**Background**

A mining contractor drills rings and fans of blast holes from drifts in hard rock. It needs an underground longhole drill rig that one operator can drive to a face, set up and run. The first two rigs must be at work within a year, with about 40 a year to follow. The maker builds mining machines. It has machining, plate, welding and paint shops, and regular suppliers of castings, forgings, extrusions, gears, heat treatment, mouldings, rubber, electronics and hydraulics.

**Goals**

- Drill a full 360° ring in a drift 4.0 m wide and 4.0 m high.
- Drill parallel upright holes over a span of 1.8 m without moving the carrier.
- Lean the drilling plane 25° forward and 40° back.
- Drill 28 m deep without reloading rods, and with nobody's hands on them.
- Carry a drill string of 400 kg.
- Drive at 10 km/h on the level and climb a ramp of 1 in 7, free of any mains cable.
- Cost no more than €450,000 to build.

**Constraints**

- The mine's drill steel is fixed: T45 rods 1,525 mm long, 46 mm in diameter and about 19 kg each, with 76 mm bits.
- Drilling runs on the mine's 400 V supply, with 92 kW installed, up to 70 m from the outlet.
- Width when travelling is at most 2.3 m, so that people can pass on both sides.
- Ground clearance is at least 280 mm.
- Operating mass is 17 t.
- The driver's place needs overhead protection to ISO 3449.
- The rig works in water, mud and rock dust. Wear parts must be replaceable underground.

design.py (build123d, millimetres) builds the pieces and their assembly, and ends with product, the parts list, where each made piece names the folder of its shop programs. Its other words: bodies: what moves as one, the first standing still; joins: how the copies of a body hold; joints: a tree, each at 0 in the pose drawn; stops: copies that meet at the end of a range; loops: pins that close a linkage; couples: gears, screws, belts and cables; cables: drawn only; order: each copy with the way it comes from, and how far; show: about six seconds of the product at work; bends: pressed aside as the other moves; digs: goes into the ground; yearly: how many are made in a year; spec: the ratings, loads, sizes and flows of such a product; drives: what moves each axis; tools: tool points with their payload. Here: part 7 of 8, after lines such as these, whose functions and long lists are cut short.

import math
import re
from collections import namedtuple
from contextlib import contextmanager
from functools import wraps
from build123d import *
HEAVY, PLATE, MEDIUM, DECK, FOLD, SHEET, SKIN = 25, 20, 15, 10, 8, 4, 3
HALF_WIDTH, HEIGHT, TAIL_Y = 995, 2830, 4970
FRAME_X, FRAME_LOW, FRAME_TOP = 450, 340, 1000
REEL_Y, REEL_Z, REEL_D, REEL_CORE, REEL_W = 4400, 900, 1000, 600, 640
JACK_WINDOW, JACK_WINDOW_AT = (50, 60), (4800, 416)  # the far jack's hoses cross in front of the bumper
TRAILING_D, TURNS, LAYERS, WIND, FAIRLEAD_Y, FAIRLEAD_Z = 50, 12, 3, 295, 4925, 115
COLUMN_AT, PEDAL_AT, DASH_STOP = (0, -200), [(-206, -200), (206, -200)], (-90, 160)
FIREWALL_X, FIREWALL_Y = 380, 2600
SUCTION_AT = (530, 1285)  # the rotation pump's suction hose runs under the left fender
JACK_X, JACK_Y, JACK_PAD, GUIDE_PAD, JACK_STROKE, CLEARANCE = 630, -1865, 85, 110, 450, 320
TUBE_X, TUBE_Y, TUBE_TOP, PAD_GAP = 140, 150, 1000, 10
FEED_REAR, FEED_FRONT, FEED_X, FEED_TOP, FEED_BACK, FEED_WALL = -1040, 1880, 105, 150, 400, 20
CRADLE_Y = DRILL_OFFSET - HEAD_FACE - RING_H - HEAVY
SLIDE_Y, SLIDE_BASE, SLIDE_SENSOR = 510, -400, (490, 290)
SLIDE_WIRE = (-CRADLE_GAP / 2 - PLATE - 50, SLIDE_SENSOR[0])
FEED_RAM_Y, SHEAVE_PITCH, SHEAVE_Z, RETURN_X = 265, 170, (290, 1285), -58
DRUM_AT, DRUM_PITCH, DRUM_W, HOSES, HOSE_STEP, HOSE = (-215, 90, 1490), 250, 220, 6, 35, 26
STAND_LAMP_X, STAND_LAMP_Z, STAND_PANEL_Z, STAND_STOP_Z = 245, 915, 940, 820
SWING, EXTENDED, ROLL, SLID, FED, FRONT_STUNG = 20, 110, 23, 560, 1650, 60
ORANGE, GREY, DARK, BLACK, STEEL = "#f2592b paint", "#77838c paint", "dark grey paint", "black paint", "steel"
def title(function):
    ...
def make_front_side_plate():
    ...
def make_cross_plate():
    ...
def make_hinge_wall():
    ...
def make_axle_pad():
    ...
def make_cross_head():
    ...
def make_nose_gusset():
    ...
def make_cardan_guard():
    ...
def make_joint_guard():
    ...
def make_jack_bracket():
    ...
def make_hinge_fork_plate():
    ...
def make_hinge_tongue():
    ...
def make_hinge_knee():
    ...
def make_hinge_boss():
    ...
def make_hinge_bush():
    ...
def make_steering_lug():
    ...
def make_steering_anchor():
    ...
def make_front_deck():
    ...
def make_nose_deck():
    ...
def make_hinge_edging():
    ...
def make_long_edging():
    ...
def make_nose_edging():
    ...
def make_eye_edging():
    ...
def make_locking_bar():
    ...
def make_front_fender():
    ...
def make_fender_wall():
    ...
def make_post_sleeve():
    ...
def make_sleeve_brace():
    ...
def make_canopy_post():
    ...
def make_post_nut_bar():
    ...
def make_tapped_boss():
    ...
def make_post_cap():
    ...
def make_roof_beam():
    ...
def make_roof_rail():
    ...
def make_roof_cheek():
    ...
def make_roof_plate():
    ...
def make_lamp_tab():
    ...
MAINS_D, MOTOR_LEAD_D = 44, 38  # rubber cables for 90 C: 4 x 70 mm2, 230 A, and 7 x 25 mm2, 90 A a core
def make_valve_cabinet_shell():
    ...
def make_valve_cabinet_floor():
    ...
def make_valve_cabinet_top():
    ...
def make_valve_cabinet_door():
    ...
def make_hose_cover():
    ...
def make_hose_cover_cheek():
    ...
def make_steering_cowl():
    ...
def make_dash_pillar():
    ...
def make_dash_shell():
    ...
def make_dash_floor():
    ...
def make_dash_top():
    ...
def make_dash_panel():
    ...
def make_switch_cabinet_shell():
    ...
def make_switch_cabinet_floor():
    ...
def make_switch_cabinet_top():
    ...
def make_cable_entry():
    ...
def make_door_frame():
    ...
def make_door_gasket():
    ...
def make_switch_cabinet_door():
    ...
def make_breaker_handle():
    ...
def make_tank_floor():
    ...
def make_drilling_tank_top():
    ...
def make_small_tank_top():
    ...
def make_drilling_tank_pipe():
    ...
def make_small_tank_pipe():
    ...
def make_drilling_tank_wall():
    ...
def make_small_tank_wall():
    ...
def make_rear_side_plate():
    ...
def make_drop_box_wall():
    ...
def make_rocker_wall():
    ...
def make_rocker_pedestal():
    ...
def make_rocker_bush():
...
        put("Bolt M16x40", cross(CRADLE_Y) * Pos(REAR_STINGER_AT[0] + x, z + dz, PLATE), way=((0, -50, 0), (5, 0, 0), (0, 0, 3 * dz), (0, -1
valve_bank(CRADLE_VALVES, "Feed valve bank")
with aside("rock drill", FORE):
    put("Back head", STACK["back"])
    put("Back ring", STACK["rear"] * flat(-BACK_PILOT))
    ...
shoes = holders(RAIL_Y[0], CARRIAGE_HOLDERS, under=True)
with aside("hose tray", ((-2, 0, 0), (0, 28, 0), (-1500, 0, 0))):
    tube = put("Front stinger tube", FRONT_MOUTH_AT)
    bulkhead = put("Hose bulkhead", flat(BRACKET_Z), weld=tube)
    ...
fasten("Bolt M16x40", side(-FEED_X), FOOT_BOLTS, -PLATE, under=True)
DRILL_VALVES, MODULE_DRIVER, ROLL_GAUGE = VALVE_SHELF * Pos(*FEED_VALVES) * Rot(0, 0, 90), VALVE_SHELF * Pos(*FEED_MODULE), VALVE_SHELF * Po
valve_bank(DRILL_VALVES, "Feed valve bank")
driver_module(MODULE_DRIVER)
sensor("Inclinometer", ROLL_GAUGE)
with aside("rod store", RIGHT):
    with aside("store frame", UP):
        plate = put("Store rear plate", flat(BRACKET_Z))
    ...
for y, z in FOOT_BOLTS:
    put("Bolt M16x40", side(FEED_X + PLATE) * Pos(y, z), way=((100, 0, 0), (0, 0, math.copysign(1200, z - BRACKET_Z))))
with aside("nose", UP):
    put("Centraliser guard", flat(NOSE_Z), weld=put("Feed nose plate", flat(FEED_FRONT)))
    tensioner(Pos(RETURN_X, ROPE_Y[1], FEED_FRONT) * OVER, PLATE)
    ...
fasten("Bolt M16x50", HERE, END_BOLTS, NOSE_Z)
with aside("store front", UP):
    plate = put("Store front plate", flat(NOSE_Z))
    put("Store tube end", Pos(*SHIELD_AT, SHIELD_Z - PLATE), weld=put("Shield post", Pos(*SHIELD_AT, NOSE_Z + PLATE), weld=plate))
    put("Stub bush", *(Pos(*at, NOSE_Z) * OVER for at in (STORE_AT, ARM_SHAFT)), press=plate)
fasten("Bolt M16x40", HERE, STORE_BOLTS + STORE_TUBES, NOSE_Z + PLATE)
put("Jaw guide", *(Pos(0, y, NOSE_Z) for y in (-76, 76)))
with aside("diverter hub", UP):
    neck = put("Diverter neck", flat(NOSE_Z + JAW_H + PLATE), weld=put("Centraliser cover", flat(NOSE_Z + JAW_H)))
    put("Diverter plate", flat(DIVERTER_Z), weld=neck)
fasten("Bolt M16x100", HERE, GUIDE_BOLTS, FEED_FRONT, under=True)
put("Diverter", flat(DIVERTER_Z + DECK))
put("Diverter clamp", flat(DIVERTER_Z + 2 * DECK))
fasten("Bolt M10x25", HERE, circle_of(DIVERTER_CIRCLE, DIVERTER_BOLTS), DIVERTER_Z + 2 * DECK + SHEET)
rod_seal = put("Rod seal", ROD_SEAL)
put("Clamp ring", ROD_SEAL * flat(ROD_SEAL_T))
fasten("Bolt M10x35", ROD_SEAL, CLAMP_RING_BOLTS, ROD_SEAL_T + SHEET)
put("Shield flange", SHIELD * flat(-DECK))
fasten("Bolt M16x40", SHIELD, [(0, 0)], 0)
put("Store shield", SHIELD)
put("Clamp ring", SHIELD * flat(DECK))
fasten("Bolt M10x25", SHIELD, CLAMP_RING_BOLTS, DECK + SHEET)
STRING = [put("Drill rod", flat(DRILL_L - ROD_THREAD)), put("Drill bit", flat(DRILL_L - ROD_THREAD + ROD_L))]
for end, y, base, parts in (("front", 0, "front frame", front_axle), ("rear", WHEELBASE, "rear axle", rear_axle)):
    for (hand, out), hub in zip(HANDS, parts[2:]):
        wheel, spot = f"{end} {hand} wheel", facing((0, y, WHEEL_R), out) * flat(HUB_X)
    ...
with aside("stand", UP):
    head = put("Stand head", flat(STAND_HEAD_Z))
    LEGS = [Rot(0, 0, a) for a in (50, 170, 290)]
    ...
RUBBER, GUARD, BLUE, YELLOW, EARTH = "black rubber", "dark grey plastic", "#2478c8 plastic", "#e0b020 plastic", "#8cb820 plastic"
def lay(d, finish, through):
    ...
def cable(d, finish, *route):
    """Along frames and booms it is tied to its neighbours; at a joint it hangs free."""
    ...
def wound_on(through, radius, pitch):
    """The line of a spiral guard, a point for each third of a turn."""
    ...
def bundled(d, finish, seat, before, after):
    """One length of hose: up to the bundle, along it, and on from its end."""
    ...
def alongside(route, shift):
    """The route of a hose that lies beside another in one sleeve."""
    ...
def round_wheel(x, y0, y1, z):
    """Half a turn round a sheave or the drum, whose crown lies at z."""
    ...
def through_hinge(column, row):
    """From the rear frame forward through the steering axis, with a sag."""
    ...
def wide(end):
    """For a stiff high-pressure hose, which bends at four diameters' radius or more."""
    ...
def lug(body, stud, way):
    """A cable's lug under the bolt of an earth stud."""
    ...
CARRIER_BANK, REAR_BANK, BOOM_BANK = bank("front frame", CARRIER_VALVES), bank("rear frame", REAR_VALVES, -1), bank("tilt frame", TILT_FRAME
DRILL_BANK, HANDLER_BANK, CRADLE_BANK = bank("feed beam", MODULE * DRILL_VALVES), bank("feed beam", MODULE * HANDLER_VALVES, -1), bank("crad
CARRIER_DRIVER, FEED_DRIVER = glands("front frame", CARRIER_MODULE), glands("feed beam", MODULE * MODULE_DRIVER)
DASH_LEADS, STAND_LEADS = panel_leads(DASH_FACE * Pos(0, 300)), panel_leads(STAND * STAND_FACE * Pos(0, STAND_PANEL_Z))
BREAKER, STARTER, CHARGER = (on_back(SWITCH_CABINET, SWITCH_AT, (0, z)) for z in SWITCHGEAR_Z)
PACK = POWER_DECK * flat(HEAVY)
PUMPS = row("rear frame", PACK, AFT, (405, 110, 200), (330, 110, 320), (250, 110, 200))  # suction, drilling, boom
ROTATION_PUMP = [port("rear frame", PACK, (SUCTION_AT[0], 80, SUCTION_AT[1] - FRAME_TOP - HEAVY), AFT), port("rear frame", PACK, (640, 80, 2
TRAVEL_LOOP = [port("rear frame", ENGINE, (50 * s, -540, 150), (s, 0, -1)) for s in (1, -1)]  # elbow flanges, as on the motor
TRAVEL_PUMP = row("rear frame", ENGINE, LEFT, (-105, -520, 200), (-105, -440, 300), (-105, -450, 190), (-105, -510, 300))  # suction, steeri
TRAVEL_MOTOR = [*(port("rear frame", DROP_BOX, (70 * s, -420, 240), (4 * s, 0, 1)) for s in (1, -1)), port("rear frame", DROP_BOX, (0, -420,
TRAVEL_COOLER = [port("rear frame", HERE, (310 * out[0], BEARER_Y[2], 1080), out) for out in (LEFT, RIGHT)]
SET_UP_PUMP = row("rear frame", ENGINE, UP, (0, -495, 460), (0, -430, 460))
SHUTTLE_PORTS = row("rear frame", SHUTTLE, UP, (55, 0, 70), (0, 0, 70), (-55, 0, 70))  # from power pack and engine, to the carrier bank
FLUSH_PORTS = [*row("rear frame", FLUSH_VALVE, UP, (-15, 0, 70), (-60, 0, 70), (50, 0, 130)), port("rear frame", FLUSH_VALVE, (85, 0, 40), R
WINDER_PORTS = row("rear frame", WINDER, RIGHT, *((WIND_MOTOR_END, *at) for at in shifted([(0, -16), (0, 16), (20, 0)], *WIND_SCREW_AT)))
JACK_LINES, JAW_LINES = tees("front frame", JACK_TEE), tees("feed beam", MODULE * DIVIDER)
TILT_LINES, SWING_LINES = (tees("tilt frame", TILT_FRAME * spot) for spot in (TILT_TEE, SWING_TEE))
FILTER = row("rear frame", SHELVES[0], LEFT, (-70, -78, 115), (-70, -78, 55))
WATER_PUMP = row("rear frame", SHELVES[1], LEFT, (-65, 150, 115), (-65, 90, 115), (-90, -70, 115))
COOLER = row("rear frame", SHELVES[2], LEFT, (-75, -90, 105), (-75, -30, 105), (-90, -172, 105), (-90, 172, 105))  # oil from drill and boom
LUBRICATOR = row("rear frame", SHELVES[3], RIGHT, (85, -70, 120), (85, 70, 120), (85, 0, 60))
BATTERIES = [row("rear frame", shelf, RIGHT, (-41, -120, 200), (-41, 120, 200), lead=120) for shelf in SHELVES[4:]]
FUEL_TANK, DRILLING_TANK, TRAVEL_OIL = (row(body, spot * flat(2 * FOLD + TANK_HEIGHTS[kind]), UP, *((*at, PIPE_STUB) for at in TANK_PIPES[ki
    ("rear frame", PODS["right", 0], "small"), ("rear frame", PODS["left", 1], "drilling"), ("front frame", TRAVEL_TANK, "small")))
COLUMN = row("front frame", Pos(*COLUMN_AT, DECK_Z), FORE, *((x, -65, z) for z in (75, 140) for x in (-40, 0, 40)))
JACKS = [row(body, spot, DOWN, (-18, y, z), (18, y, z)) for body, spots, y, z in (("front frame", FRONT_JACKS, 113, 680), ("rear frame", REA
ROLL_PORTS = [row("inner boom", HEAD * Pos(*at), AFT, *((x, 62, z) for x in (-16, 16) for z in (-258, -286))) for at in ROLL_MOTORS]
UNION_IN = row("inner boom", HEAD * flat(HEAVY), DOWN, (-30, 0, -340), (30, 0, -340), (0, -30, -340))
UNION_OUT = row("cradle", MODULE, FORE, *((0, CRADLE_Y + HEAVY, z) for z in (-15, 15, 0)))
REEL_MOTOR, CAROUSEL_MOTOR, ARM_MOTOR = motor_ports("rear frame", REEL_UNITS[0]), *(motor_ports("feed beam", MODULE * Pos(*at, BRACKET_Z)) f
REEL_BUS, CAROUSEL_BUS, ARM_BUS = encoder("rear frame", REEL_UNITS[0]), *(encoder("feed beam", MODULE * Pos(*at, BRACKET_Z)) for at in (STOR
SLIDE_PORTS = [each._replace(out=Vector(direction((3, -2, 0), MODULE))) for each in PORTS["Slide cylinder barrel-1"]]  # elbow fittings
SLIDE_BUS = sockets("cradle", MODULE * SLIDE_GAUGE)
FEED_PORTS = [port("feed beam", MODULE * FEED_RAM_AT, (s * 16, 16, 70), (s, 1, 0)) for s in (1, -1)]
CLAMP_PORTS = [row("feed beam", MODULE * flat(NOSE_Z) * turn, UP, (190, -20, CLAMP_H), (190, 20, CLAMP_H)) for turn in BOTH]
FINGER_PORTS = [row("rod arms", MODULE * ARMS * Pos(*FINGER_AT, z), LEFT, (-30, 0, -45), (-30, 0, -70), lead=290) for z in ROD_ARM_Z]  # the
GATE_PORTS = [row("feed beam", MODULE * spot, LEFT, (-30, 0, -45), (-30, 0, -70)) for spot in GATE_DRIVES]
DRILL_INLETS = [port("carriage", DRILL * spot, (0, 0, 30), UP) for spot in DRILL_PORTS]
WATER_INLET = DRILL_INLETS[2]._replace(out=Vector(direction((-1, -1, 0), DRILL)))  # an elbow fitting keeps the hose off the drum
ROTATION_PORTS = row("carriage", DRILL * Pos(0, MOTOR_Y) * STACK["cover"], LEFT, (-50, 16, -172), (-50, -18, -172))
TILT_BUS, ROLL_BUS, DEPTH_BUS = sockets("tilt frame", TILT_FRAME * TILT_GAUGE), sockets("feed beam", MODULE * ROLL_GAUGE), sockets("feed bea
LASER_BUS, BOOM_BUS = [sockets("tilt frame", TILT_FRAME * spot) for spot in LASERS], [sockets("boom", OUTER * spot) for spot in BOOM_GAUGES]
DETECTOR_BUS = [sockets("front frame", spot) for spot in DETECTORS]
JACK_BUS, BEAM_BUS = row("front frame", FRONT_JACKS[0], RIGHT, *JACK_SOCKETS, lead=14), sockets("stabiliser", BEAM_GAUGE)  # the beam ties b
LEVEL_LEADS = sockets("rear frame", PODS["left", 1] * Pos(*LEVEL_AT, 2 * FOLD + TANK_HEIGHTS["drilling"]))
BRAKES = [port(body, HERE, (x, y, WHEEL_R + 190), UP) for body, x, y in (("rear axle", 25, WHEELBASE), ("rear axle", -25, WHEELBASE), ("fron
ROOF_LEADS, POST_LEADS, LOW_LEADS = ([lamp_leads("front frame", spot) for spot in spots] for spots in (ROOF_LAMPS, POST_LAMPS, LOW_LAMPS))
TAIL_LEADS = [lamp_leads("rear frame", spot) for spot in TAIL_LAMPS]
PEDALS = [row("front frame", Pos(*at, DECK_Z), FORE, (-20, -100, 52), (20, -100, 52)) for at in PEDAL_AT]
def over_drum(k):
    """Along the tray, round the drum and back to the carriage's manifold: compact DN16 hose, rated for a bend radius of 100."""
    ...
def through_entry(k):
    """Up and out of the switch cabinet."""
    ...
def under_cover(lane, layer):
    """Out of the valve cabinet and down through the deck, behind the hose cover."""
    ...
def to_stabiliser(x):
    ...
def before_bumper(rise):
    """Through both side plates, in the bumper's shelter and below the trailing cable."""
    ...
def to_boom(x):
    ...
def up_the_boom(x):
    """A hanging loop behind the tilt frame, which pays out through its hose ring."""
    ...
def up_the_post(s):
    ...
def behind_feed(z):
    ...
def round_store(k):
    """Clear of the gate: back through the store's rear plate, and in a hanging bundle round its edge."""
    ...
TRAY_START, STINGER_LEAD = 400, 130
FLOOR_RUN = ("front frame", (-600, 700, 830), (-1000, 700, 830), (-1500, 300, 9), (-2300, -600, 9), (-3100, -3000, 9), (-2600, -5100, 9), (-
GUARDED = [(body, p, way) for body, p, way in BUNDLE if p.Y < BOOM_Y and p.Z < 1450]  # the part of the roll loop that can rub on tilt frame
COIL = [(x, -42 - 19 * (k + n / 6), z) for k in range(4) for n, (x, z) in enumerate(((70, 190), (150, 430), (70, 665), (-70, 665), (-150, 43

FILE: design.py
cable(ROPE_D, STEEL, "feed beam", (RETURN_X, ROPE_Y[1], FEED_FRONT - 110), *round_wheel(RETURN_X, *ROPE_Y[::-1], FEED_REAR + FED / 2 + SHEAVE_Z[0] - SHEAVE_PITCH / 2), "carriage", (RETURN_X, ROPE_Y[0], LUG_Z[1] - 55))
cable(1.5, STEEL, "feed beam", (*ENCODER_AT, FEED_REAR + 85), "feed barrel", (*ENCODER_AT, FEED_REAR + FED / 2 + 1180))
cable(1.5, STEEL, "boom", (TUBE_X + 50, BOOM_SENSOR[0], BOOM_SENSOR[1] + 35), "inner boom", (TUBE_X + 50, BOOM_SENSOR[0] - 10, HEAD_RIB_Z[0] - MEDIUM / 2))
cable(1.5, STEEL, "cradle", (*SLIDE_WIRE, SLIDE_SENSOR[1] + 35), "feed beam", (*SLIDE_WIRE, FEED_FRONT))

# Exhaust, and the drilling tank's suction and return
cable(60, STEEL, "rear frame", ENGINE, (270, -230, 590), (270, -428, 590), (270, -428, -470))  # lagged flexible pipe
cable(60, RUBBER, DRILLING_TANK[0], (395, 3800, 1480), (435, 3210, 1200), (415, 2595, 1205), PUMPS[0])
cable(44, RUBBER, DRILLING_TANK[2], (585, 3975, 1415), (525, 3745, 1290), (SUCTION_AT[0], RIB_Y[2] - 60, SUCTION_AT[1]), ROTATION_PUMP[0])
cable(50, RUBBER, "rear frame", SHELVES[2], (0, 185, 105), (0, 355, 105), HERE, DRILLING_TANK[1].at)

# Rock drill: percussion and rotation
cable(HOSE, RUBBER, wide(DRILL_BANK.work[10]), (-270, 35, 170), *over_drum(0), wide(DRILL_INLETS[1]))
cable(HOSE, RUBBER, wide(DRILL_BANK.work[11]), (-310, 40, 190), (-290, 145, 315), *over_drum(1), (-275, -20, 345), wide(DRILL_INLETS[0]))
cable(HOSE, RUBBER, wide(DRILL_BANK.work[8]), (-385, 10, 165), (-345, 120, 290), *over_drum(2), (-220, -130, 410), wide(ROTATION_PORTS[0]))
cable(HOSE, RUBBER, wide(DRILL_BANK.work[9]), (-385, 35, 125), (-390, 60, 180), *over_drum(3), (-240, -165, 410), wide(ROTATION_PORTS[1]))

# The drilling module's bundle: sleeve and spiral guard, percussion (DN25, 115 l/min), return (DN32, 181 l/min), rotation (DN16, 66 l/min), flushing water, oil mist and bus.
# Percussion and return flow at under 4 m/s; with the drum's hoses they lose 8 bar, which leaves the hammer its 200.
lay(90, RUBBER, GUARDED)
lay(14, GUARD, wound_on(GUARDED, 45, 45))
bundled(38, RUBBER, (24, -5), (FILTER[1], (375, 2585, 1335), (270, 2270, 830), (120, 1965, 860), *through_hinge(0, 1)), ((-580, 30, -365), (-425, 50, -395), DRILL_BANK.inlet[0]))
bundled(44, RUBBER, (-21, -5), (COOLER[0], (385, 3080, 1315), (605, 2815, 1190), (245, 2410, 895), (150, 2155, 780), (15, 2095, 530), *through_hinge(-1, 0), (-150, 1040, 815)), ((-1055, -165, -340), (-625, -230, -355), DRILL_BANK.inlet[1]))
bundled(HOSE, RUBBER, (16, 26), (ROTATION_PUMP[1], (540, 2325, 1110), (330, 2365, 1065), (245, 2325, 940), (210, 2070, 930), (155, 1960, 825), *through_hinge(1, 1), (-100, 940, 810)), ((-500, 110, -280), (-450, 110, -280), port("feed beam", MODULE * DRILL_VALVES, ROTATION_INLET, LEFT)))
bundled(HOSE, RUBBER, (4, -30.5), (FLUSH_PORTS[1], (600, 2670, 1625), (145, 2445, 1070), (130, 2340, 960), (180, 2010, 760), *through_hinge(0, 0), (-175, 885, 730)), ((-725, 45, -60), (-400, 25, 335), *over_drum(4), (-345, -100, 165), (-190, -315, 710), wide(WATER_INLET)))
bundled(HOSE, RUBBER, (-10.5, 28.5), (LUBRICATOR[1], (-435, 2725, 1375), (-325, 2615, 1025), (-435, 2125, 800), *through_hinge(-1, 1), (-120, 1015, 850)), ((-550, -15, -210), (-415, 120, 240), *over_drum(5), (-315, -150, 405), (-130, -280, 685), wide(DRILL_INLETS[3])))
bundled(12, BLUE, (-15.5, -33), (DASH_LEADS[0], (-335, -270, 1155), (-385, -210, 895), (-385, -125, 865), (-305, 780, 735)), ((-605, 175, -125), (-405, 175, -500), FEED_DRIVER[0]))

# Pumps, cooler, brakes, fuel, air and water
cable(38, RUBBER, PUMPS[1], (430, 2545, 1400), FILTER[0])
cable(HOSE, RUBBER, WATER_PUMP[1], (570, 3085, 1575), (745, 3070, 1570), (720, 3445, 1570), (545, 3415, 1575), COOLER[2])
cable(HOSE, RUBBER, COOLER[3], (550, 3570, 1555), (790, 3435, 1575), FLUSH_PORTS[0])
cable(22, RUBBER, FLUSH_PORTS[3], (720, 3630, 1595), (420, 3595, 1370), (390, 3560, 420), (390, 3560, CLEARANCE))  # cooling water runs to the floor when the bit takes none
cable(22, RUBBER, PUMPS[2], (380, 2405, 1185), SHUTTLE_PORTS[0])
cable(32, RUBBER, port("rear frame", PACK, (405, 0, 370), UP), (255, 2365, 1595), SET_UP_PUMP[0])  # it draws from the same suction manifold
cable(19, RUBBER, SET_UP_PUMP[1], (165, 2555, 1345), (570, 2320, 1220), SHUTTLE_PORTS[1])
cable(22, RUBBER, SHUTTLE_PORTS[2], (705, 2265, 1165), (280, 2400, 1115), (245, 2375, 920), (230, 2080, 675), *through_hinge(1, 0), (5, 790, 715), (-225, 345, 845), (-345, 130, 915), *reversed(under_cover(5, 1)), (-715, 70, 1380), (-740, 40, 1420), CARRIER_BANK.inlet[0])
cable(22, RUBBER, COOLER[1], (420, 3310, 1440), (445, 2870, 1265), (480, 2605, 1150), (390, 2520, 1010), (220, 2290, 825), (185, 2125, 645), (190, 1990, 570), *through_hinge(0.5, -0.75), (-45, 490, 865), (-205, 270, 880), (-245, 215, 890), *reversed(under_cover(6, 1)), (-715, 60, 1435), (-715, -5, 1510), CARRIER_BANK.inlet[1])
cable(38, RUBBER, wide(TRAVEL_LOOP[0]), (345, 2395, 855), (255, 2195, 815), wide(TRAVEL_MOTOR[0]))  # compact DN25, rated for a bend radius of 150: 8.7 m/s at 12 km/h
cable(38, RUBBER, wide(TRAVEL_LOOP[1]), (-325, 2415, 860), (-275, 2250, 990), wide(TRAVEL_MOTOR[1]))
cable(32, RUBBER, TRAVEL_PUMP[0], (-205, 2375, 905), (205, 1975, 965), *through_hinge(2, 1), (295, 245, 790), (340, 70, 945), (375, 75, 1720), TRAVEL_OIL[0])
cable(19, RUBBER, TRAVEL_MOTOR[2], (-260, 2465, 940), TRAVEL_PUMP[2])
cable(22, RUBBER, TRAVEL_PUMP[3], (-420, 3145, 990), TRAVEL_COOLER[0])
cable(22, RUBBER, TRAVEL_COOLER[1], (480, 3680, 1015), (465, 3630, 415), (470, 3720, 330), REAR_BANK.inlet[1])
cable(16, RUBBER, TRAVEL_PUMP[1], (-280, 2765, 1145), (-280, 3170, 1255), (-55, 3535, 1570), (360, 4085, 1580), (505, 4400, 1335), (530, 4485, 980), REAR_BANK.outlet[0])
cable(16, RUBBER, REAR_BANK.inlet[0], (540, 4300, 342), (515, 3680, 345), (580, 3610, 400), (420, 3225, 695), (400, 3110, 760), (410, 2670, 885), (355, 2440, 915), (155, 2085, 770), (95, 1955, 680), *through_hinge(0, -1), (0, 600, 815), (0, -315, 980), COLUMN[1])
cable(22, RUBBER, REAR_BANK.outlet[1], (535, 4305, 840), (535, 4275, 910), (440, 4265, 1195), (395, 4185, 1310), (365, 3880, 1285), (395, 3580, 1215), (415, 2645, 985), (360, 2330, 905), (300, 2060, 840), (140, 1960, 785), *through_hinge(2, 0), (330, 380, 825), (380, -5, 1010), (390, -235, 1670), (490, -190, 1740), TRAVEL_OIL[1])
cable(16, RUBBER, COLUMN[4], (20, -400, 1120), (30, -390, 930), (340, 0, 920), (340, 0, 1060), (350, -10, 1300), (420, -200, 1680), TRAVEL_OIL[2])
cable(12, RUBBER, REAR_BANK.work[4], (700, 4245, 330), (480, 3430, 345), (455, 3340, 480), (100, 3130, 830), BRAKES[0])
cable(12, RUBBER, BRAKES[1], "rear frame", (-215, 2775, 880), (-240, 2530, 890), (-80, 1870, 715), *through_hinge(1.5, -0.5), (60, 205, 785), BRAKES[2])
cable(18, RUBBER, FUEL_TANK[0], (-565, 2240, 990), (-685, 2375, 970), (-680, 2435, 1055), (-430, 2470, 1080), (-250, 2610, 1000), port("rear frame", ENGINE, (-200, -200, 260), LEFT))
cable(18, RUBBER, FUEL_TANK[1], (-605, 2325, 915), (-690, 2420, 995), (-690, 2455, 1055), (-235, 2490, 1170), port("rear frame", ENGINE, (-200, -140, 260), LEFT))
cable(18, RUBBER, FUEL_TANK[2], (-700, 2390, 970), (-705, 2400, 1035), (-520, 2425, 1130), (-315, 2560, 1210), port("rear frame", ENGINE, (-200, -80, 260), LEFT))  # the injectors' leak-off
cable(19, RUBBER, port("rear frame", PODS["left", 0], (135, 80, 470), UP), (655, 2380, 980), (385, 2415, 1130), (-210, 2605, 1320), LUBRICATOR[0])
cable(32, RUBBER, WATER_PUMP[0], (435, 3480, 1565), (420, 4220, 1565), (490, 4460, 1495), (720, 4850, 485), (720, 5200, 485), (720, 5400, 17), (780, 6000, 17))  # to the mine's water main
cable(8, "red rubber", port("rear frame", EXTINGUISHER, (0, 0, 450), UP), (520, 2125, 1575), (60, 2620, 1570), (60, 3440, 1570), port("rear frame", HERE, (FIREWALL_X, 3440, 1555), LEFT))  # it bursts over a fire

# Steering, jacks, outriggers and reel
cable(16, RUBBER, PORTS["Steering cylinder barrel-1"][0], "rear frame", (395, 2065, 845), *through_hinge(1, -1), (-45, 290, 665), (-70, -385, 940), (-20, -380, 1050), COLUMN[2])
cable(16, RUBBER, PORTS["Steering cylinder barrel-1"][1], "rear frame", (390, 2040, 665), (145, 1960, 700), *through_hinge(2, -1), (40, 200, 940), (35, -370, 965), COLUMN[5])
cable(16, RUBBER, PORTS["Steering cylinder barrel-2"][0], "rear frame", (-390, 2010, 665), *through_hinge(-1, -1), (-20, 240, 695), (-50, -335, 940), COLUMN[0])
cable(16, RUBBER, PORTS["Steering cylinder barrel-2"][1], "rear frame", (-415, 1970, 755), (-255, 1915, 660), (-190, 1885, 765), *through_hinge(-2, -1), (-15, 210, 730), (-20, -345, 960), COLUMN[3])
cable(19, RUBBER, CARRIER_BANK.work[0], (-790, -100, 1420), (-690, -25, 1330), *under_cover(2, 1), (-245, -140, 895), (-170, -240, 830), (160, -680, 710), (190, -900, 785), (165, -1095, 860), JACK_LINES[0][0])  # both front jacks have one pressure, so neither can rack the beam
cable(19, RUBBER, CARRIER_BANK.work[1], (-790, -95, 1480), (-725, -15, 1375), *under_cover(3, 1), (-160, -185, 845), (-80, -285, 790), (150, -685, 785), (165, -740, 790), (145, -1110, 860), JACK_LINES[1][0])
cable(16, RUBBER, JACK_LINES[0][1], (595, -1555, 745), (655, -1620, 740), (655, -1740, 960), JACKS[0][0])
cable(16, RUBBER, JACK_LINES[1][1], (535, -1475, 760), (680, -1620, 740), (680, -1740, 960), JACKS[0][1])
cable(16, RUBBER, JACK_LINES[0][2], (20, -1275, 785), (-170, -1365, 700), (-230, -1380, 700), (-385, -1450, 760), (-560, -1530, 830), (-755, -1625, 905), (-850, -1825, 970), (-805, -1970, 1035), JACKS[1][0])
cable(16, RUBBER, JACK_LINES[1][2], (-10, -1335, 765), (-190, -1395, 684), (-245, -1415, 674), (-405, -1505, 780), (-450, -1530, 820), (-595, -1610, 950), (-780, -1735, 1145), (-800, -1885, 1235), JACKS[1][1])
cable(14, RUBBER, CARRIER_BANK.work[4], (-790, -190, 1380), (-740, -85, 1305), *under_cover(0, 1), (-350, -85, 930), (-170, -380, 880), (150, -680, 760), (170, -765, 760), (235, -1075, 855), (245, -1125, 830), *to_stabiliser(275), (280, -1960, 235), (610, -2055, 240), (700, -2045, 400), PORTS["Outrigger cylinder barrel-1"][0])
cable(14, RUBBER, CARRIER_BANK.work[5], (-775, -175, 1495), (-695, -80, 1350), *under_cover(1, 1), (-325, -115, 900), (-170, -305, 870), (120, -665, 825), (220, -830, 790), (275, -1075, 890), *to_stabiliser(300), (410, -1940, 290), (735, -2040, 390), PORTS["Outrigger cylinder barrel-1"][1])
cable(14, RUBBER, CARRIER_BANK.work[6], (-785, -235, 1450), (-745, -170, 1370), *under_cover(0, 0), (-390, -130, 940), (-320, -335, 850), (-295, -745, 800), (-285, -1135, 855), (-285, -1230, 785), *to_stabiliser(-275), (-430, -1985, 310), (-685, -2050, 380), (-745, -2065, 395), PORTS["Outrigger cylinder barrel-2"][0])
cable(14, RUBBER, CARRIER_BANK.work[7], (-770, -150, 1430), (-685, -50, 1290), *under_cover(1, 0), (-385, -95, 930), (-260, -485, 800), (-315, -805, 780), (-315, -1025, 930), (-305, -1400, 635), *to_stabiliser(-300), (-370, -1925, 270), (-495, -1955, 310), (-755, -2010, 390), (-775, -2020, 395), (-825, -2055, 390), PORTS["Outrigger cylinder barrel-2"][1])
cable(16, RUBBER, REAR_BANK.work[6], (595, 4670, 595), JACKS[2][0])
cable(16, RUBBER, REAR_BANK.work[7], (600, 4475, 645), (470, 4540, 700), (465, 4670, 730), JACKS[2][1])
cable(16, RUBBER, REAR_BANK.work[2], (645, 4695, 445), (600, 4810, 420), *before_bumper(-10), (-540, 4830, 430), JACKS[3][0])
cable(16, RUBBER, REAR_BANK.work[3], (680, 4700, 430), (640, 4835, 430), *before_bumper(10), (-515, 4835, 430), JACKS[3][1])
lay(44, GUARD, [("rear frame", (s * FRAME_X, *JACK_WINDOW_AT), RIGHT) for s in (-1, 1)])  # their chafe sleeve
cable(16, RUBBER, REAR_BANK.work[10], (740, 4500, 750), (760, 4540, 1010), REEL_MOTOR[1])
cable(16, RUBBER, REAR_BANK.work[11], (720, 4300, 720), (760, 4280, 1010), REEL_MOTOR[0])
cable(16, RUBBER, REAR_BANK.work[8], (640, 4725, 565), (610, 4865, 490), WINDER_PORTS[0])
cable(16, RUBBER, REAR_BANK.work[9], (690, 4425, 620), (690, 4640, 600), (615, 4865, 525), WINDER_PORTS[1])

# Boom
cable(19, RUBBER, CARRIER_BANK.outlet[0], (-690, -430, 1400), (-695, -270, 1315), (-690, -60, 1240), *under_cover(2, 0), (-375, -65, 875), (-200, -455, 860), (-70, -765, 800), (-10, -910, 885), (15, -1095, 845), *to_boom(20), (-110, 345, 515), (-190, 295, 495), BOOM_BANK.inlet[0])
cable(19, RUBBER, CARRIER_BANK.outlet[1], (-720, -420, 1435), (-755, -200, 1295), (-740, -80, 1250), *under_cover(3, 0), (-350, -115, 810), (-215, -335, 825), (-40, -660, 785), (-15, -960, 850), (-15, -1065, 865), *to_boom(-10), (-185, 295, 320), BOOM_BANK.inlet[1])
cable(16, RUBBER, BOOM_BANK.work[10], (180, 330, 415), TILT_LINES[0][0])
cable(16, RUBBER, BOOM_BANK.work[11], (185, 330, 390), TILT_LINES[1][0])
cable(16, RUBBER, TILT_LINES[0][2], (320, 320, 460), (420, 435, 795), PORTS["Tilt cylinder barrel-1"][0])
cable(16, RUBBER, TILT_LINES[1][2], (320, 335, 440), (340, 410, 755), (370, 425, 795), PORTS["Tilt cylinder barrel-1"][1])
cable(16, RUBBER, TILT_LINES[0][1], (10, 290, 275), (-425, 425, 795), PORTS["Tilt cylinder barrel-2"][0])
cable(16, RUBBER, TILT_LINES[1][1], (-10, 340, 300), (-370, 425, 795), PORTS["Tilt cylinder barrel-2"][1])
cable(16, RUBBER, BOOM_BANK.work[0], (-135, 360, 500), (-195, 330, 530), SWING_LINES[0][0])
cable(16, RUBBER, BOOM_BANK.work[1], (-180, 330, 390), SWING_LINES[1][0])
cable(16, RUBBER, SWING_LINES[0][2], (-65, 215, 40), (40, 135, 30), (170, 90, 130), (300, 90, 230), (435, 105, 240), PORTS["Swing cylinder barrel-1"][0])

cable(16, RUBBER, SWING_LINES[1][2], (-100, 200, 40), (10, 130, 40), (140, 125, 125), (305, 105, 270), (445, 95, 280), PORTS["Swing cylinder barrel-1"][1])
cable(16, RUBBER, SWING_LINES[0][1], (-320, 315, 345), (-400, 400, 305), (-515, 285, 305), PORTS["Swing cylinder barrel-2"][1])
cable(16, RUBBER, SWING_LINES[1][1], (-330, 395, 310), (-540, 380, 325), (-575, 145, 305), PORTS["Swing cylinder barrel-2"][0])
cable(12, RUBBER, BOOM_BANK.work[4], (-10, 320, 360), (5, 245, 330), (-35, 210, 65), (-80, 130, 55), (-115, 60, 260), (-150, 30, 290), "boom", (-190, -30, 80), (-110, -30, 72), (-5, -50, 85), PORTS["Extension cylinder barrel-1"][1])
cable(12, RUBBER, BOOM_BANK.work[5], (-25, 315, 305), (20, 230, 280), (55, 215, 40), (120, 50, 30), (205, 30, 155), "boom", (165, 50, 75), (110, 30, 72), (15, 55, 100), PORTS["Extension cylinder barrel-1"][0])
cable(16, RUBBER, BOOM_BANK.work[6], (165, 440, 390), *up_the_boom(0), (195, 175, 1065), (375, 200, 1120), (545, 105, 1180), ROLL_PORTS[0][0])
cable(16, RUBBER, BOOM_BANK.work[7], (20, 380, 375), (195, 440, 575), *up_the_boom(25), (265, 210, 1095), (280, 155, 1265), ROLL_PORTS[0][1])
cable(16, RUBBER, ROLL_PORTS[0][2], (130, 130, 1045), (-90, 135, 1015), ROLL_PORTS[1][0])
cable(16, RUBBER, ROLL_PORTS[0][3], (70, 145, 1075), ROLL_PORTS[1][1])
cable(16, RUBBER, BOOM_BANK.outlet[0], (175, 285, 515), (120, 440, 600), *up_the_boom(-50), (80, 220, 1165), (360, 250, 1230), UNION_IN[0])
cable(16, RUBBER, BOOM_BANK.outlet[1], (170, 360, 560), (145, 440, 605), *up_the_boom(-25), (170, 185, 1150), UNION_IN[1])

# Cradle
cable(16, RUBBER, UNION_OUT[0], (145, 545, -35), (240, 330, -465), CRADLE_BANK.outlet[0])
cable(16, RUBBER, UNION_OUT[1], (160, 550, -15), (210, 470, -235), (215, 350, -475), CRADLE_BANK.outlet[1])
cable(8, BLUE, UNION_OUT[2]._replace(lead=10), (110, CRADLE_Y - 18, 0), (275, 570, 0), (560, 370, -680), CRADLE_BANK.bus[1])
cable(16, BLUE, CRADLE_BANK.work[11], (370, 205, -590), (310, 320, -495), (225, 340, -395), (200, 335, -240), (140, 405, -300), SLIDE_PORTS[0])
cable(16, BLUE, CRADLE_BANK.work[10], (435, 205, -575), (340, 330, -490), (250, 335, -340), (210, 350, -230), (145, 410, -215), (80, 415, -235), SLIDE_PORTS[1])
cable(12, BLUE, CRADLE_BANK.work[2], (430, 220, -685), (410, 360, -630), (390, 405, 30), (425, 445, 385), (350, 525, 840), PORTS["Rear stinger barrel-1"][0]._replace(lead=STINGER_LEAD))
cable(12, BLUE, CRADLE_BANK.work[3], (395, 220, -775), (300, 370, -555), (265, 340, -425), (205, 455, 390), (285, 525, 840), PORTS["Rear stinger barrel-1"][1]._replace(lead=STINGER_LEAD))

# Feed, front stinger, centraliser and rod handling
cable(12, BLUE, DRILL_BANK.work[0], (-255, 100, -180), (-235, 235, -200), (-115, 240, -235), (-120, 275, -920), (-190, 285, -1090), (-70, 310, -1110), FEED_PORTS[1])
cable(12, BLUE, DRILL_BANK.work[1], (-320, 100, -185), (-120, 320, -235), (-115, 300, -955), (-175, 300, -1045), (-150, 370, -1085), (70, 315, -1085), FEED_PORTS[0])
cable(12, BLUE, DRILL_BANK.work[2], (-315, 90, -185), (-255, 190, -360), (-270, 250, -535), PORTS["Front stinger barrel-1"][0]._replace(lead=STINGER_LEAD))
cable(12, BLUE, DRILL_BANK.work[3], (-390, 100, -175), (-450, 205, -405), (-395, 250, -535), PORTS["Front stinger barrel-1"][1]._replace(lead=STINGER_LEAD))
cable(10, BLUE, DRILL_BANK.work[4], (-485, 100, 90), (-520, 185, 265), (-520, 200, 300), (-520, 200, 1600), (-515, 235, 1685), (-295, 280, 1775), (-80, 440, 1880), (-35, 415, 1910), JAW_LINES[0][0])  # the divider gives each jaw the same oil
cable(10, BLUE, DRILL_BANK.work[5], (-445, 80, 50), (-516, 186, 300), (-516, 186, 1600), (-490, 155, 1805), (-365, 120, 1920), (-50, 315, 1920), JAW_LINES[1][0])
cable(10, RUBBER, JAW_LINES[0][1], (175, 25, 2020), CLAMP_PORTS[0][0])
cable(10, RUBBER, JAW_LINES[1][1], (170, 65, 2025), CLAMP_PORTS[0][1])
cable(10, RUBBER, JAW_LINES[0][2], (-165, 55, 2015), CLAMP_PORTS[1][0])
cable(10, RUBBER, JAW_LINES[1][2], (-170, 30, 2045), CLAMP_PORTS[1][1])
cable(16, RUBBER, DRILL_BANK.outlet[0], (-385, 225, 215), (-450, 180, 395), (-570, 155, 675), (-510, 240, 880), (-270, 275, 1070), (-185, 370, 1180), *behind_feed(1250), (205, 360, 1210), (190, 315, 815), (150, 255, 320), (150, 240, 275), *round_store(0), (410, -465, 140), HANDLER_BANK.inlet[0])
cable(16, RUBBER, DRILL_BANK.outlet[1], (-400, 220, 190), (-445, 180, 340), (-485, 170, 370), (-540, 155, 405), (-520, 315, 530), (-165, 235, 910), (-190, 365, 1085), *behind_feed(1225), (170, 405, 1135), (235, 355, 865), (260, 275, 490), (185, 15, 250), *round_store(1), (445, -395, 5), HANDLER_BANK.inlet[1])
cable(14, RUBBER, HANDLER_BANK.work[0], (485, -510, 195), (510, -435, 90), (515, -390, 70), CAROUSEL_MOTOR[0])
cable(14, RUBBER, HANDLER_BANK.work[1], (425, -520, 160), (520, -115, 160), CAROUSEL_MOTOR[1])
cable(14, RUBBER, HANDLER_BANK.work[2], (400, -510, 305), (355, -395, 280), ARM_MOTOR[1])
cable(14, RUBBER, HANDLER_BANK.work[3], (340, -510, 305), (330, -395, 280), ARM_MOTOR[0])
cable(8, RUBBER, HANDLER_BANK.work[5], (375, -490, 385), (260, -380, 565), (230, -340, 620), FINGER_PORTS[0][1])
cable(8, RUBBER, HANDLER_BANK.work[4], (425, -525, 420), (285, -390, 560), (230, -335, 650), FINGER_PORTS[0][0])
cable(8, RUBBER, HANDLER_BANK.work[7], (385, -490, 490), (370, -385, 540), (230, -345, 910), FINGER_PORTS[1][1])
cable(8, RUBBER, HANDLER_BANK.work[6], (440, -485, 560), (385, -465, 840), (370, -455, 905), (225, -355, 1395), FINGER_PORTS[1][0])
cable(8, RUBBER, GATE_PORTS[0][0], (300, 300, 425), (305, 240, 210), *round_store(2), (375, -580, 140), (500, -490, 380), HANDLER_BANK.work[8])
cable(8, RUBBER, GATE_PORTS[0][1], (285, 240, 495), (237, 45, 275), *round_store(3), (492, -445, 135), (492, -500, 295), HANDLER_BANK.work[9])
cable(8, RUBBER, GATE_PORTS[1][0], (270, 270, 1610), (305, 290, 1035), (340, 300, 445), (345, 280, 165), *round_store(4), (525, -502, 200), (525, -512, 315), HANDLER_BANK.work[10])
cable(8, RUBBER, GATE_PORTS[1][1], (315, 300, 1550), (290, 317, 800), (275, 322, 600), (287, 260, 200), *round_store(5), (502, -482, 80), (502, -522, 350), HANDLER_BANK.work[11])

# Mains and earth
cable(TRAILING_D, RUBBER, "rear frame", (0, REEL_Y + 110, REEL_Z - 435), "fairlead", WINDER, (0, -130, FAIRLEAD_Z), (0, 300, FAIRLEAD_Z), "rear frame", (0, 5600, 26), (0, 6000, 26))  # the trailing cable pays out
cable(TRAILING_D, RUBBER, "reel", REEL, (100, FIRST_LAYER, -365), (30, FIRST_LAYER, -365), (-62, FIRST_LAYER, 1 - REEL_W / 2))  # its inner end
cable(MAINS_D, RUBBER, "reel", REEL, (REEL_BOX_AT[0] - 70, REEL_BOX_AT[1] - 55, -375), (-15, REEL_BOX_AT[1] - 55, -375), (-20, 290, 120), (-15, -45, 115), (0, 0, -REEL_WEB_Z + 70), (0, 0, REEL_UNIT_Z - FRAME_X - 60))  # the slip rings' own lead, through the hollow shaft
cable(MAINS_D, RUBBER, port("rear frame", REEL_UNITS[1], (0, 55, -150), AFT), (-660, 4430, 1500), (-370, 4290, 1560), (-420, 4040, 1560), port("rear frame", BREAKER, (0, 90, 80), AFT, 190))
cable(MAINS_D, RUBBER, "rear frame", BREAKER, (0, -90, 60), STARTER, (0, 85, 60))
cable(10, RUBBER, port("rear frame", BREAKER, (-50, -50, 110), UP), (-680, 4025, 880), port("rear frame", CHARGER, (-50, 30, 125), UP))
cable(MOTOR_LEAD_D, RUBBER, port("rear frame", STARTER, (64, 40, 140), UP), (-790, 3795, 860), (-570, 3760, 1085), *through_entry(1), (-565, 3785, 1480), (-405, 3745, 1530), (-370, 3345, 1535), (-340, 2855, 1555), port("rear frame", PACK, (-320, 275, 410), UP))
cable(14, RUBBER, port("rear frame", STARTER, (-94, 60, 60), LEFT), (-530, 4110, 1085), *through_entry(4), (-200, 3025, 1325), (-155, 2800, 1350), (-90, 2680, 1365), (405, 2465, 1105), (535, 2450, 1080), port("rear frame", PODS["left", 0], (-85, 60, 430), UP))
cable(12, RUBBER, port("rear frame", STARTER, (-94, 60, 110), LEFT), *through_entry(6), (360, 3615, 1605), WATER_PUMP[2])
cable(10, EARTH, port("rear frame", BREAKER, (50, -20, 110), UP), lug("rear frame", 3, RIGHT))
cable(10, EARTH, lug("rear frame", 3, UP), (-645, 3760, 1180), *through_entry(10), (-575, 3730, 1305), (-420, 3725, 1015), lug("rear frame", 2, UP))
cable(6, EARTH, lug("rear frame", 3, DOWN), (-775, 3770, 600), (-850, 3900, 600), (-910, 3900, 600), lug("rear frame", 4, DOWN))
cable(10, EARTH, lug("rear frame", 1, RIGHT), (-10, 1890, 905), (5, 1895, 875), *through_hinge(-0.5, -0.5), (-35, 1200, 870), lug("front frame", 0, RIGHT))

# 24 V, bus and stop chain
cable(12, RUBBER, port("rear frame", CHARGER, (90, 30, 60), RIGHT), (-545, 3845, 725), (-555, 3850, 1155), *through_entry(2), (-575, 3735, 1340), (-445, 3730, 1380), (-435, 3685, 1585), (-565, 3640, 1580), BATTERIES[1][1])
cable(12, "red rubber", port("rear frame", CHARGER, (90, 30, 100), RIGHT), (-635, 3750, 665), *through_entry(3), (-415, 3715, 1375), port("rear frame", ENGINE, (-240, 240, 300), AFT))
cable(12, "red rubber", port("rear frame", ENGINE, (-240, 80, 330), FORE), (-260, 3130, 1355), (-605, 3025, 1340), BATTERIES[0][0])
cable(12, RUBBER, port("rear frame", SHELVES[4], (-50, 129, 200), AFT), port("rear frame", SHELVES[5], (-50, -129, 200), FORE))
cable(12, RUBBER, port("rear frame", SHELVES[5], (-50, 129, 200), AFT, 25), (-530, 3680, 1405), port("rear frame", ENGINE, (-140, 280, 450), LEFT))  # minus
cable(16, RUBBER, port("rear frame", ENGINE, (-250, 80, 280), FORE), (-165, 2105, 810), *through_hinge(-2, 0), (-215, 555, 605), (-325, -175, 975), (-330, -305, 1000), DASH_LEADS[1])
cable(12, RUBBER, port("rear frame", ENGINE, (-140, -250, 450), LEFT), (-305, 2365, 870), *through_hinge(-1.5, -0.5), (-215, 825, 680), (-355, -300, 950), (-380, -320, 1115), DASH_LEADS[2])
cable(12, RUBBER, port("rear frame", STARTER, (-94, 0, 85), LEFT), *through_entry(5), (-425, 3700, 1235), (-230, 2430, 895), (-135, 2020, 915), *through_hinge(-2, 1), (-205, 985, 625), (-385, -205, 975), (-375, -265, 1015), (-405, -235, 1390), DASH_LEADS[3])
cable(8, RUBBER, port("rear frame", STARTER, (-94, -60, 120), LEFT), (-645, 4140, 870), *through_entry(11), (-400, 3640, 1285), port("rear frame", ENGINE, (-140, 220, 450), LEFT))  # the safety relay holds the fuel shut-off open
cable(8, RUBBER, port("rear frame", ENGINE, (-140, -280, 420), LEFT), (-165, 2725, 1245), port("rear frame", ENGINE, (-78, -450, 350), UP))  # and feeds the travel pump's control
cable(8, RUBBER, port("rear frame", STARTER, (-94, -30, 60), LEFT), (-630, 4185, 830), *through_entry(7), (-435, 4230, 1190), (-450, 4275, 1055), (-460, 4300, 1020), (-460, 4560, 1020), (-620, 4705, 1025), port("rear frame", TAIL_STOP, (0, 22, 28), AFT))
cable(8, RUBBER, port("rear frame", STARTER, (-94, -30, 110), LEFT), (-640, 4195, 830), (-655, 4190, 1165), *through_entry(8), (-420, 3890, 1445), (-475, 3205, 1340), LUBRICATOR[2])
cable(10, RUBBER, port("rear frame", STARTER, (-94, -60, 85), LEFT), (-625, 4135, 780), (-625, 4145, 890), *through_entry(9), (35, 4185, 1430), (205, 4190, 1450), (405, 4220, 1360), (540, 4455, 985), (530, 4585, 745), REAR_BANK.bus[1])
cable(8, RUBBER, REAR_BANK.bus[3], (520, 4580, 650), (525, 4360, 815), (505, 4290, 935), (435, 4250, 1175), (455, 4210, 1245), LEVEL_LEADS[1])
cable(8, RUBBER, LEVEL_LEADS[0], (445, 3760, 1350), (425, 3705, 1340), (690, 3485, 1540), FLUSH_PORTS[2])
cable(8, RUBBER, REAR_BANK.bus[2], (695, 4570, 705), (880, 4400, 800), REEL_BUS[0])
cable(8, RUBBER, REEL_BUS[1], (880, 4500, 830), (655, 4925, 540), WINDER_PORTS[2])
cable(8, RUBBER, REAR_BANK.bus[0], (615, 4685, 530), (620, 4790, 1055), TAIL_LEADS[0][0])
cable(8, RUBBER, TAIL_LEADS[0][1], (945, 4955, 880), (850, 4985, 315), (800, TAIL_Y - 60, FRAME_LOW - 5), (-800, TAIL_Y - 60, FRAME_LOW - 5), (-870, 4990, 305), (-880, 4930, 985), TAIL_LEADS[1][1])
cable(12, RUBBER, DASH_LEADS[4], (-355, -315, 1210), (-330, -315, 1110), (-340, -295, 980), (-280, -125, 965), (-290, 40, 975), (-305, 115, 975), *reversed(under_cover(6, 0)), (-660, 115, 1290), (-660, 60, 1345), CARRIER_DRIVER[0])
cable(12, BLUE, CARRIER_DRIVER[1], (-640, -70, 1670), CARRIER_BANK.bus[0])
cable(10, BLUE, CARRIER_BANK.bus[1], (-725, -295, 1655), (-820, -105, 1470), (-735, 0, 1355), *under_cover(4, 0), (-340, -45, 930), (-160, -375, 795), (10, -795, 815), (20, -865, 830), (25, -1030, 880), *to_boom(45), (20, 385, 410), (40, 320, 525), (65, 275, 535), BOOM_BANK.bus[1])
cable(8, RUBBER, BOOM_BANK.bus[0], (-335, 205, 525), TILT_BUS[0])
cable(8, RUBBER, TILT_BUS[1], (-325, 255, 1080), (-330, 315, 1100), (-545, 325, 1090), LASER_BUS[1][1])
cable(8, RUBBER, LASER_BUS[1][0], (-405, 220, 1205), (280, 195, 1205), LASER_BUS[0][1])
cable(8, RUBBER, BOOM_BANK.bus[2], (150, 200, 525), (145, 215, 30), (135, 5, 25), (175, -20, 145), "boom", (180, -65, 50), (175, -88, 75), (175, -88, 135), BOOM_BUS[0][0])
cable(8, RUBBER, BOOM_BUS[0][1], (160, 120, 615), (155, 165, 620), (100, 165, 650), (-100, 165, 645), (-160, 165, 615), (-160, 0, 480), BOOM_BUS[1][1])
cable(8, RUBBER, BOOM_BANK.bus[3], (65, 235, 530), (90, 310, 390), (100, 435, 350), *up_the_boom(-72), (70, 205, 1145), UNION_IN[2])
cable(12, BLUE, FEED_DRIVER[1], (-495, 230, -240), DRILL_BANK.bus[0])
cable(8, BLUE, DRILL_BANK.bus[1], (-480, 225, 5), ROLL_BUS[1])
cable(8, BLUE, ROLL_BUS[0], (-410, 230, -515), (-130, 285, -560), (-130, 300, -900), (-170, 355, -1060), (-140, 355, -1110), (-45, 330, -1090), (-45, 330, -1020), (-15, 150, -995), DEPTH_BUS[0])
cable(8, RUBBER, DEPTH_BUS[1], (35, 330, -1025), (65, 325, -1075), (145, 340, -1080), (220, 280, -1035), (120, 280, -955), (115, 305, 100), (715, -230, 90), HANDLER_BANK.bus[0])
cable(8, RUBBER, HANDLER_BANK.bus[2], (575, -435, 320), (285, -335, -130), ARM_BUS[0])
cable(8, RUBBER, ARM_BUS[1], CAROUSEL_BUS[0])
cable(8, BLUE, CRADLE_BANK.bus[3], (555, 330, -715), (260, 355, -180), (125, 420, -20), (-90, 410, 170), SLIDE_BUS[1])
cable(8, RUBBER, DASH_LEADS[5], port("front frame", DASH_FACE, (*DASH_STOP, 0), DOWN))
cable(8, RUBBER, DASH_LEADS[6], (-335, -240, 1465), (-320, -270, 1085), (-320, -285, 890), (-165, -345, 920), (-45, -375, 1000), (-50, -470, 1050), (-145, -505, 1050), PEDALS[0][0])
cable(8, RUBBER, PEDALS[0][1], (-120, -570, 1060), (125, -550, 1040), PEDALS[1][0])
cable(8, RUBBER, PEDALS[1][1], (160, -475, 1075), (125, -495, 1075), (35, -420, 1020), (20, -425, 990), (55, -505, 915), (105, -605, 855), (185, -740, 795), (405, -1090, 860), (445, -1135, 855), (655, -1390, 795), (700, -1450, 780), (770, -1560, 750), (800, -1720, 1050), JACK_BUS[1])
cable(8, RUBBER, JACK_BUS[0], (815, -1790, 1050), DETECTOR_BUS[0][1])
cable(8, RUBBER, DETECTOR_BUS[0][0], (785, -1485, 560), (760, -1435, 560), (635, -1495, 605), (470, -1640, 645), (455, -1640, 640), (275, -1615, 565), (215, -1625, 568), (225, -1785, 690), BEAM_BUS[0])
cable(8, RUBBER, BEAM_BUS[1], (80, -1785, 690), (90, -1630, 574), (-220, -1655, 590), (-360, -1640, 630), (-525, -1595, 670), (-745, -1530, 700), (-775, -1525, 685), (-805, -1595, 585), DETECTOR_BUS[1][1])

# Lamps
cable(8, RUBBER, DASH_LEADS[7], (-380, -240, 1595), (-310, -305, 1110), (-435, -140, 935), (-40, -425, 915), (-15, -425, 1025), (-110, -510, 1160), (-325, -475, 1365), (-375, -470, 1420), LOW_LEADS[1][1])
cable(8, RUBBER, LOW_LEADS[1][0], LOW_LEADS[0][1])
cable(8, RUBBER, DASH_LEADS[8], (-390, -210, 1435), (-390, -305, 1135), (-330, -285, 950), (-270, 0, 960), (-330, 560, 960), (-340, 660, 1035), (-370, 905, 1020), (-665, 940, 1010), (-685, 1005, 1030), *up_the_post(-1), (-745, 1000, 2555), POST_LEADS[1][1])
cable(8, RUBBER, DASH_LEADS[11], (-395, -270, 1480), (-400, -315, 1025), (-305, -315, 985), (280, 20, 975), (345, 105, 1035), (330, 300, 1015), (385, 850, 1015), (400, 870, 1025), (640, 1000, 1110), *up_the_post(1), POST_LEADS[0][0])
cable(8, RUBBER, POST_LEADS[1][0], (-675, 1020, 2550), (-675, 470, 2655), (-685, -5, 2695), ROOF_LEADS[1][1])
cable(8, RUBBER, POST_LEADS[0][1], (675, 985, 2550), (680, 450, 2655), (685, -5, 2695), ROOF_LEADS[0][0])

# Control stand: its bus and its lamp supply cross the floor, and the spare length hangs on the hook
cable(16, YELLOW, DASH_LEADS[9], (-360, -285, 1315), (-365, -270, 930), (-280, -150, 950), (-125, 200, 885), (-300, 555, 930), (-330, 615, 1060), (-435, 705, 1060), *alongside(FLOOR_RUN, (0, 0, 0)), STAND, (380, -200, 94), *COIL, (-40, -105, 175), (10, -65, 170), (165, 145, 660), (150, 140, 750), STAND_LEADS[2])
cable(14, YELLOW, DASH_LEADS[10], (-255, -200, 1640), (-260, -270, 1395), (-325, -295, 1360), (-360, -305, 990), (-230, -270, 985), (-225, 230, 975), (-290, 590, 960), (-350, 670, 1050), (-480, 745, 1040), (-500, 745, 830), *alongside(FLOOR_RUN, (0, 45, 0)), STAND, (250, 30, 9), (10, 60, 9), (10, 60, 400), (10, 60, 455), (135, 150, 495), (100, 85, 765), (50, 60, 800), STAND_LEADS[3])
cable(8, RUBBER, STAND_LEADS[9], STAND, (200, 90, 910), port("front frame", STAND * STAND_LAMPS[0], (0, 35, 70), AFT))
cable(8, RUBBER, STAND_LEADS[5], STAND, (-200, 90, 910), port("front frame", STAND * STAND_LAMPS[1], (0, 35, 70), AFT))
cable(8, RUBBER, STAND_LEADS[0], STAND, (-135, 45, 895), (-135, -15, 865), port("front frame", STAND * STAND_FACE, (-20, STAND_STOP_Z, 35), LEFT))

def copies(make):
    piece = make()
    return [place * piece for place in PLACES[title(make)]]


if __name__ == "__main__":
    assembly = Compound(children=[
        *copies(make_front_side_plate),  # Front side plate
        *copies(make_cross_plate),  # Cross plate
        *copies(make_hinge_wall),  # Hinge wall
        *copies(make_earth_stud),  # Earth stud
        *copies(make_cardan_guard),  # Cardan guard
        *copies(make_joint_guard),  # Joint guard
        *copies(make_hinge_knee),  # Hinge knee
        *copies(make_axle_pad),  # Axle pad
        *copies(make_cross_head),  # Cross head
        *copies(make_nose_gusset),  # Nose gusset
        *copies(make_jack_bracket),  # Jack bracket
        *copies(make_hinge_fork_plate),  # Hinge fork plate
        *copies(make_steering_lug),  # Steering lug
        *copies(make_belly_plate),  # Belly plate
        *copies(make_front_deck),  # Front deck
        *copies(make_nose_deck),  # Nose deck
        *copies(make_bundle_clamp),  # Bundle clamp
        *copies(make_nose_edging),  # Nose edging
        *copies(make_long_edging),  # Long edging
        *copies(make_eye_edging),  # Eye edging
        *copies(make_hinge_edging),  # Hinge edging
        *copies(make_fork_lug),  # Fork lug
        *copies(make_locking_bar),  # Locking bar
        *copies(make_bolt_m20x45),  # Bolt M20x45
        *copies(make_floor_plate),  # Floor plate
        *copies(make_sleeve_brace),  # Sleeve brace
        *copies(make_post_sleeve),  # Post sleeve
        *copies(make_fender_wall),  # Fender wall
        *copies(make_front_fender),  # Front fender
        *copies(make_dash_pillar),  # Dash pillar
        *copies(make_dash_floor),  # Dash floor
        *copies(make_dash_shell),  # Dash shell
        *copies(make_dash_top),  # Dash top
        *copies(make_tapped_boss),  # Tapped boss
        *copies(make_axle_housing),  # Axle housing
        *copies(make_axle_pinion),  # Axle pinion
        *copies(make_axle_hub),  # Axle hub
        *copies(make_bolt_m20x70),  # Bolt M20x70
        *copies(make_front_cardan),  # Front cardan
        *copies(make_cardan_bearing),  # Cardan bearing
        *copies(make_cardan_cross),  # Cardan cross
        *copies(make_slip_yoke),  # Slip yoke
        *copies(make_middle_cardan),  # Middle cardan
        *copies(make_screw_m12x40),  # Screw M12x40
        *copies(make_bolt_m10x25),  # Bolt M10x25
        *copies(make_rear_side_plate),  # Rear side plate
        *copies(make_drop_box_wall),  # Drop box wall
        *copies(make_rocker_wall),  # Rocker wall
        *copies(make_cross_bearer),  # Cross bearer
        *copies(make_firewall),  # Firewall
        *copies(make_hinge_tongue),  # Hinge tongue
        *copies(make_hinge_boss),  # Hinge boss
        *copies(make_steering_anchor),  # Steering anchor
        *copies(make_torque_post),  # Torque post
        *copies(make_bumper),  # Bumper
        *copies(make_post_cap),  # Post cap
        *copies(make_tail_post),  # Tail post
        *copies(make_store_tube_end),  # Store tube end
        *copies(make_body_rib),  # Body rib
        *copies(make_rear_fender),  # Rear fender
        *copies(make_hinge_bush),  # Hinge bush
        *copies(make_rocker_pedestal),  # Rocker pedestal
        *copies(make_rocker_bush),  # Rocker bush
        *copies(make_rocker_wiper),  # Rocker wiper
        *copies(make_rocker_dirt_ring),  # Rocker dirt ring
        *copies(make_grease_nipple),  # Grease nipple
        *copies(make_travel_drive_case),  # Travel drive case
        *copies(make_travel_drive_shaft),  # Travel drive shaft
        *copies(make_bolt_m16x50),  # Bolt M16x50
        *copies(make_rear_cardan),  # Rear cardan
        *copies(make_steering_cylinder_barrel),  # Steering cylinder barrel
        *copies(make_steering_cylinder_rod),  # Steering cylinder rod
        *copies(make_pin_40x92),  # Pin 40x92
        *copies(make_retaining_washer_50),  # Retaining washer 50
        *copies(make_bolt_m12x25),  # Bolt M12x25
        *copies(make_pin_70x132),  # Pin 70x132
        *copies(make_pin_40x72),  # Pin 40x72
        *copies(make_diesel_engine),  # Diesel engine
        *copies(make_radiator),  # Radiator
        *copies(make_bolt_m16x40),  # Bolt M16x40
        *copies(make_tank_floor),  # Tank floor
        *copies(make_small_tank_wall),  # Small tank wall
        *copies(make_small_tank_top),  # Small tank top
        *copies(make_small_tank_pipe),  # Small tank pipe
        *copies(make_filler_cap),  # Filler cap
        *copies(make_drilling_tank_wall),  # Drilling tank wall
        *copies(make_drilling_tank_top),  # Drilling tank top
        *copies(make_drilling_tank_pipe),  # Drilling tank pipe
        *copies(make_level_switch),  # Level switch
        *copies(make_screw_m6x12),  # Screw M6x12
        *copies(make_compressor),  # Compressor
        *copies(make_power_deck),  # Power deck
        *copies(make_power_pack),  # Power pack
        *copies(make_pressure_filter),  # Pressure filter
        *copies(make_water_pump),  # Water pump
        *copies(make_oil_cooler),  # Oil cooler
        *copies(make_shank_lubricator),  # Shank lubricator
        *copies(make_battery),  # Battery
        *copies(make_shuttle_valve),  # Shuttle valve
        *copies(make_fire_extinguisher),  # Fire extinguisher
        *copies(make_flushing_valve),  # Flushing valve
        *copies(make_switch_cabinet_floor),  # Switch cabinet floor
        *copies(make_switch_cabinet_shell),  # Switch cabinet shell
        *copies(make_switch_cabinet_top),  # Switch cabinet top
        *copies(make_door_frame),  # Door frame
        *copies(make_door_gasket),  # Door gasket
        *copies(make_main_breaker),  # Main breaker
        *copies(make_motor_starter),  # Motor starter
        *copies(make_battery_charger),  # Battery charger
        *copies(make_cable_entry),  # Cable entry
        *copies(make_switch_cabinet_door),  # Switch cabinet door
        *copies(make_breaker_handle),  # Breaker handle
        *copies(make_reel_core),  # Reel core
        *copies(make_reel_web),  # Reel web
        *copies(make_reel_shaft),  # Reel shaft
        *copies(make_reel_flange),  # Reel flange
        *copies(make_reel_drive_hub),  # Reel drive hub
        *copies(make_slip_ring_hub),  # Slip ring hub
        *copies(make_reel_junction_box),  # Reel junction box
        *copies(make_trailing_cable),  # Trailing cable
        *copies(make_reel_bearing_housing),  # Reel bearing housing
        *copies(make_reel_bearing_ring),  # Reel bearing ring
        *copies(make_torque_arm),  # Torque arm
        *copies(make_torque_bush),  # Torque bush
        *copies(make_gear_motor_case),  # Gear motor case
        *copies(make_gear_motor_shaft),  # Gear motor shaft
        *copies(make_bolt_m8x25),  # Bolt M8x25
        *copies(make_slip_ring_case),  # Slip ring case
        *copies(make_slip_ring_shaft),  # Slip ring shaft
        *copies(make_bolt_m8x16),  # Bolt M8x16
        *copies(make_valve_bank),  # Valve bank
        *copies(make_level_wind_rail),  # Level wind rail
        *copies(make_fairlead),  # Fairlead
        *copies(make_jack_barrel),  # Jack barrel
        *copies(make_jack_rod),  # Jack rod
        *copies(make_jack_foot),  # Jack foot
        *copies(make_side_hood),  # Side hood
        *copies(make_side_door),  # Side door
        *copies(make_engine_hood),  # Engine hood
        *copies(make_reel_hood),  # Reel hood
        *copies(make_reel_hood_cheek),  # Reel hood cheek
        *copies(make_work_lamp),  # Work lamp
        *copies(make_stop_button),  # Stop button
        *copies(make_valve_cabinet_floor),  # Valve cabinet floor
        *copies(make_valve_cabinet_shell),  # Valve cabinet shell
        *copies(make_valve_cabinet_top),  # Valve cabinet top
        *copies(make_nut_m8),  # Nut M8
        *copies(make_driver_box),  # Driver box
        *copies(make_driver_board),  # Driver board
        *copies(make_board_screw),  # Board screw
        *copies(make_driver_lid),  # Driver lid
        *copies(make_valve_cabinet_door),  # Valve cabinet door
        *copies(make_dash_panel),  # Dash panel
        *copies(make_control_panel),  # Control panel
        *copies(make_pedal),  # Pedal
        *copies(make_hose_cover),  # Hose cover
        *copies(make_hose_cover_cheek),  # Hose cover cheek
        *copies(make_seat),  # Seat
        *copies(make_steering_column),  # Steering column
        *copies(make_steering_cowl),  # Steering cowl
        *copies(make_roof_beam),  # Roof beam
        *copies(make_roof_cheek),  # Roof cheek
        *copies(make_roof_rail),  # Roof rail
        *copies(make_roof_plate),  # Roof plate
        *copies(make_canopy_post),  # Canopy post
        *copies(make_post_nut_bar),  # Post nut bar
        *copies(make_lamp_tab),  # Lamp tab
        *copies(make_stabiliser_sole),  # Stabiliser sole
        *copies(make_stabiliser_wall),  # Stabiliser wall
        *copies(make_stabiliser_back),  # Stabiliser back
        *copies(make_jack_rib),  # Jack rib
        *copies(make_stabiliser_top),  # Stabiliser top
        *copies(make_tilt_bracket),  # Tilt bracket
        *copies(make_tilt_boss),  # Tilt boss
        *copies(make_tilt_bush),  # Tilt bush
        *copies(make_jack_guide_tube),  # Jack guide tube
        *copies(make_jack_leg),  # Jack leg
        *copies(make_inclinometer),  # Inclinometer
        *copies(make_jack_dowel),  # Jack dowel
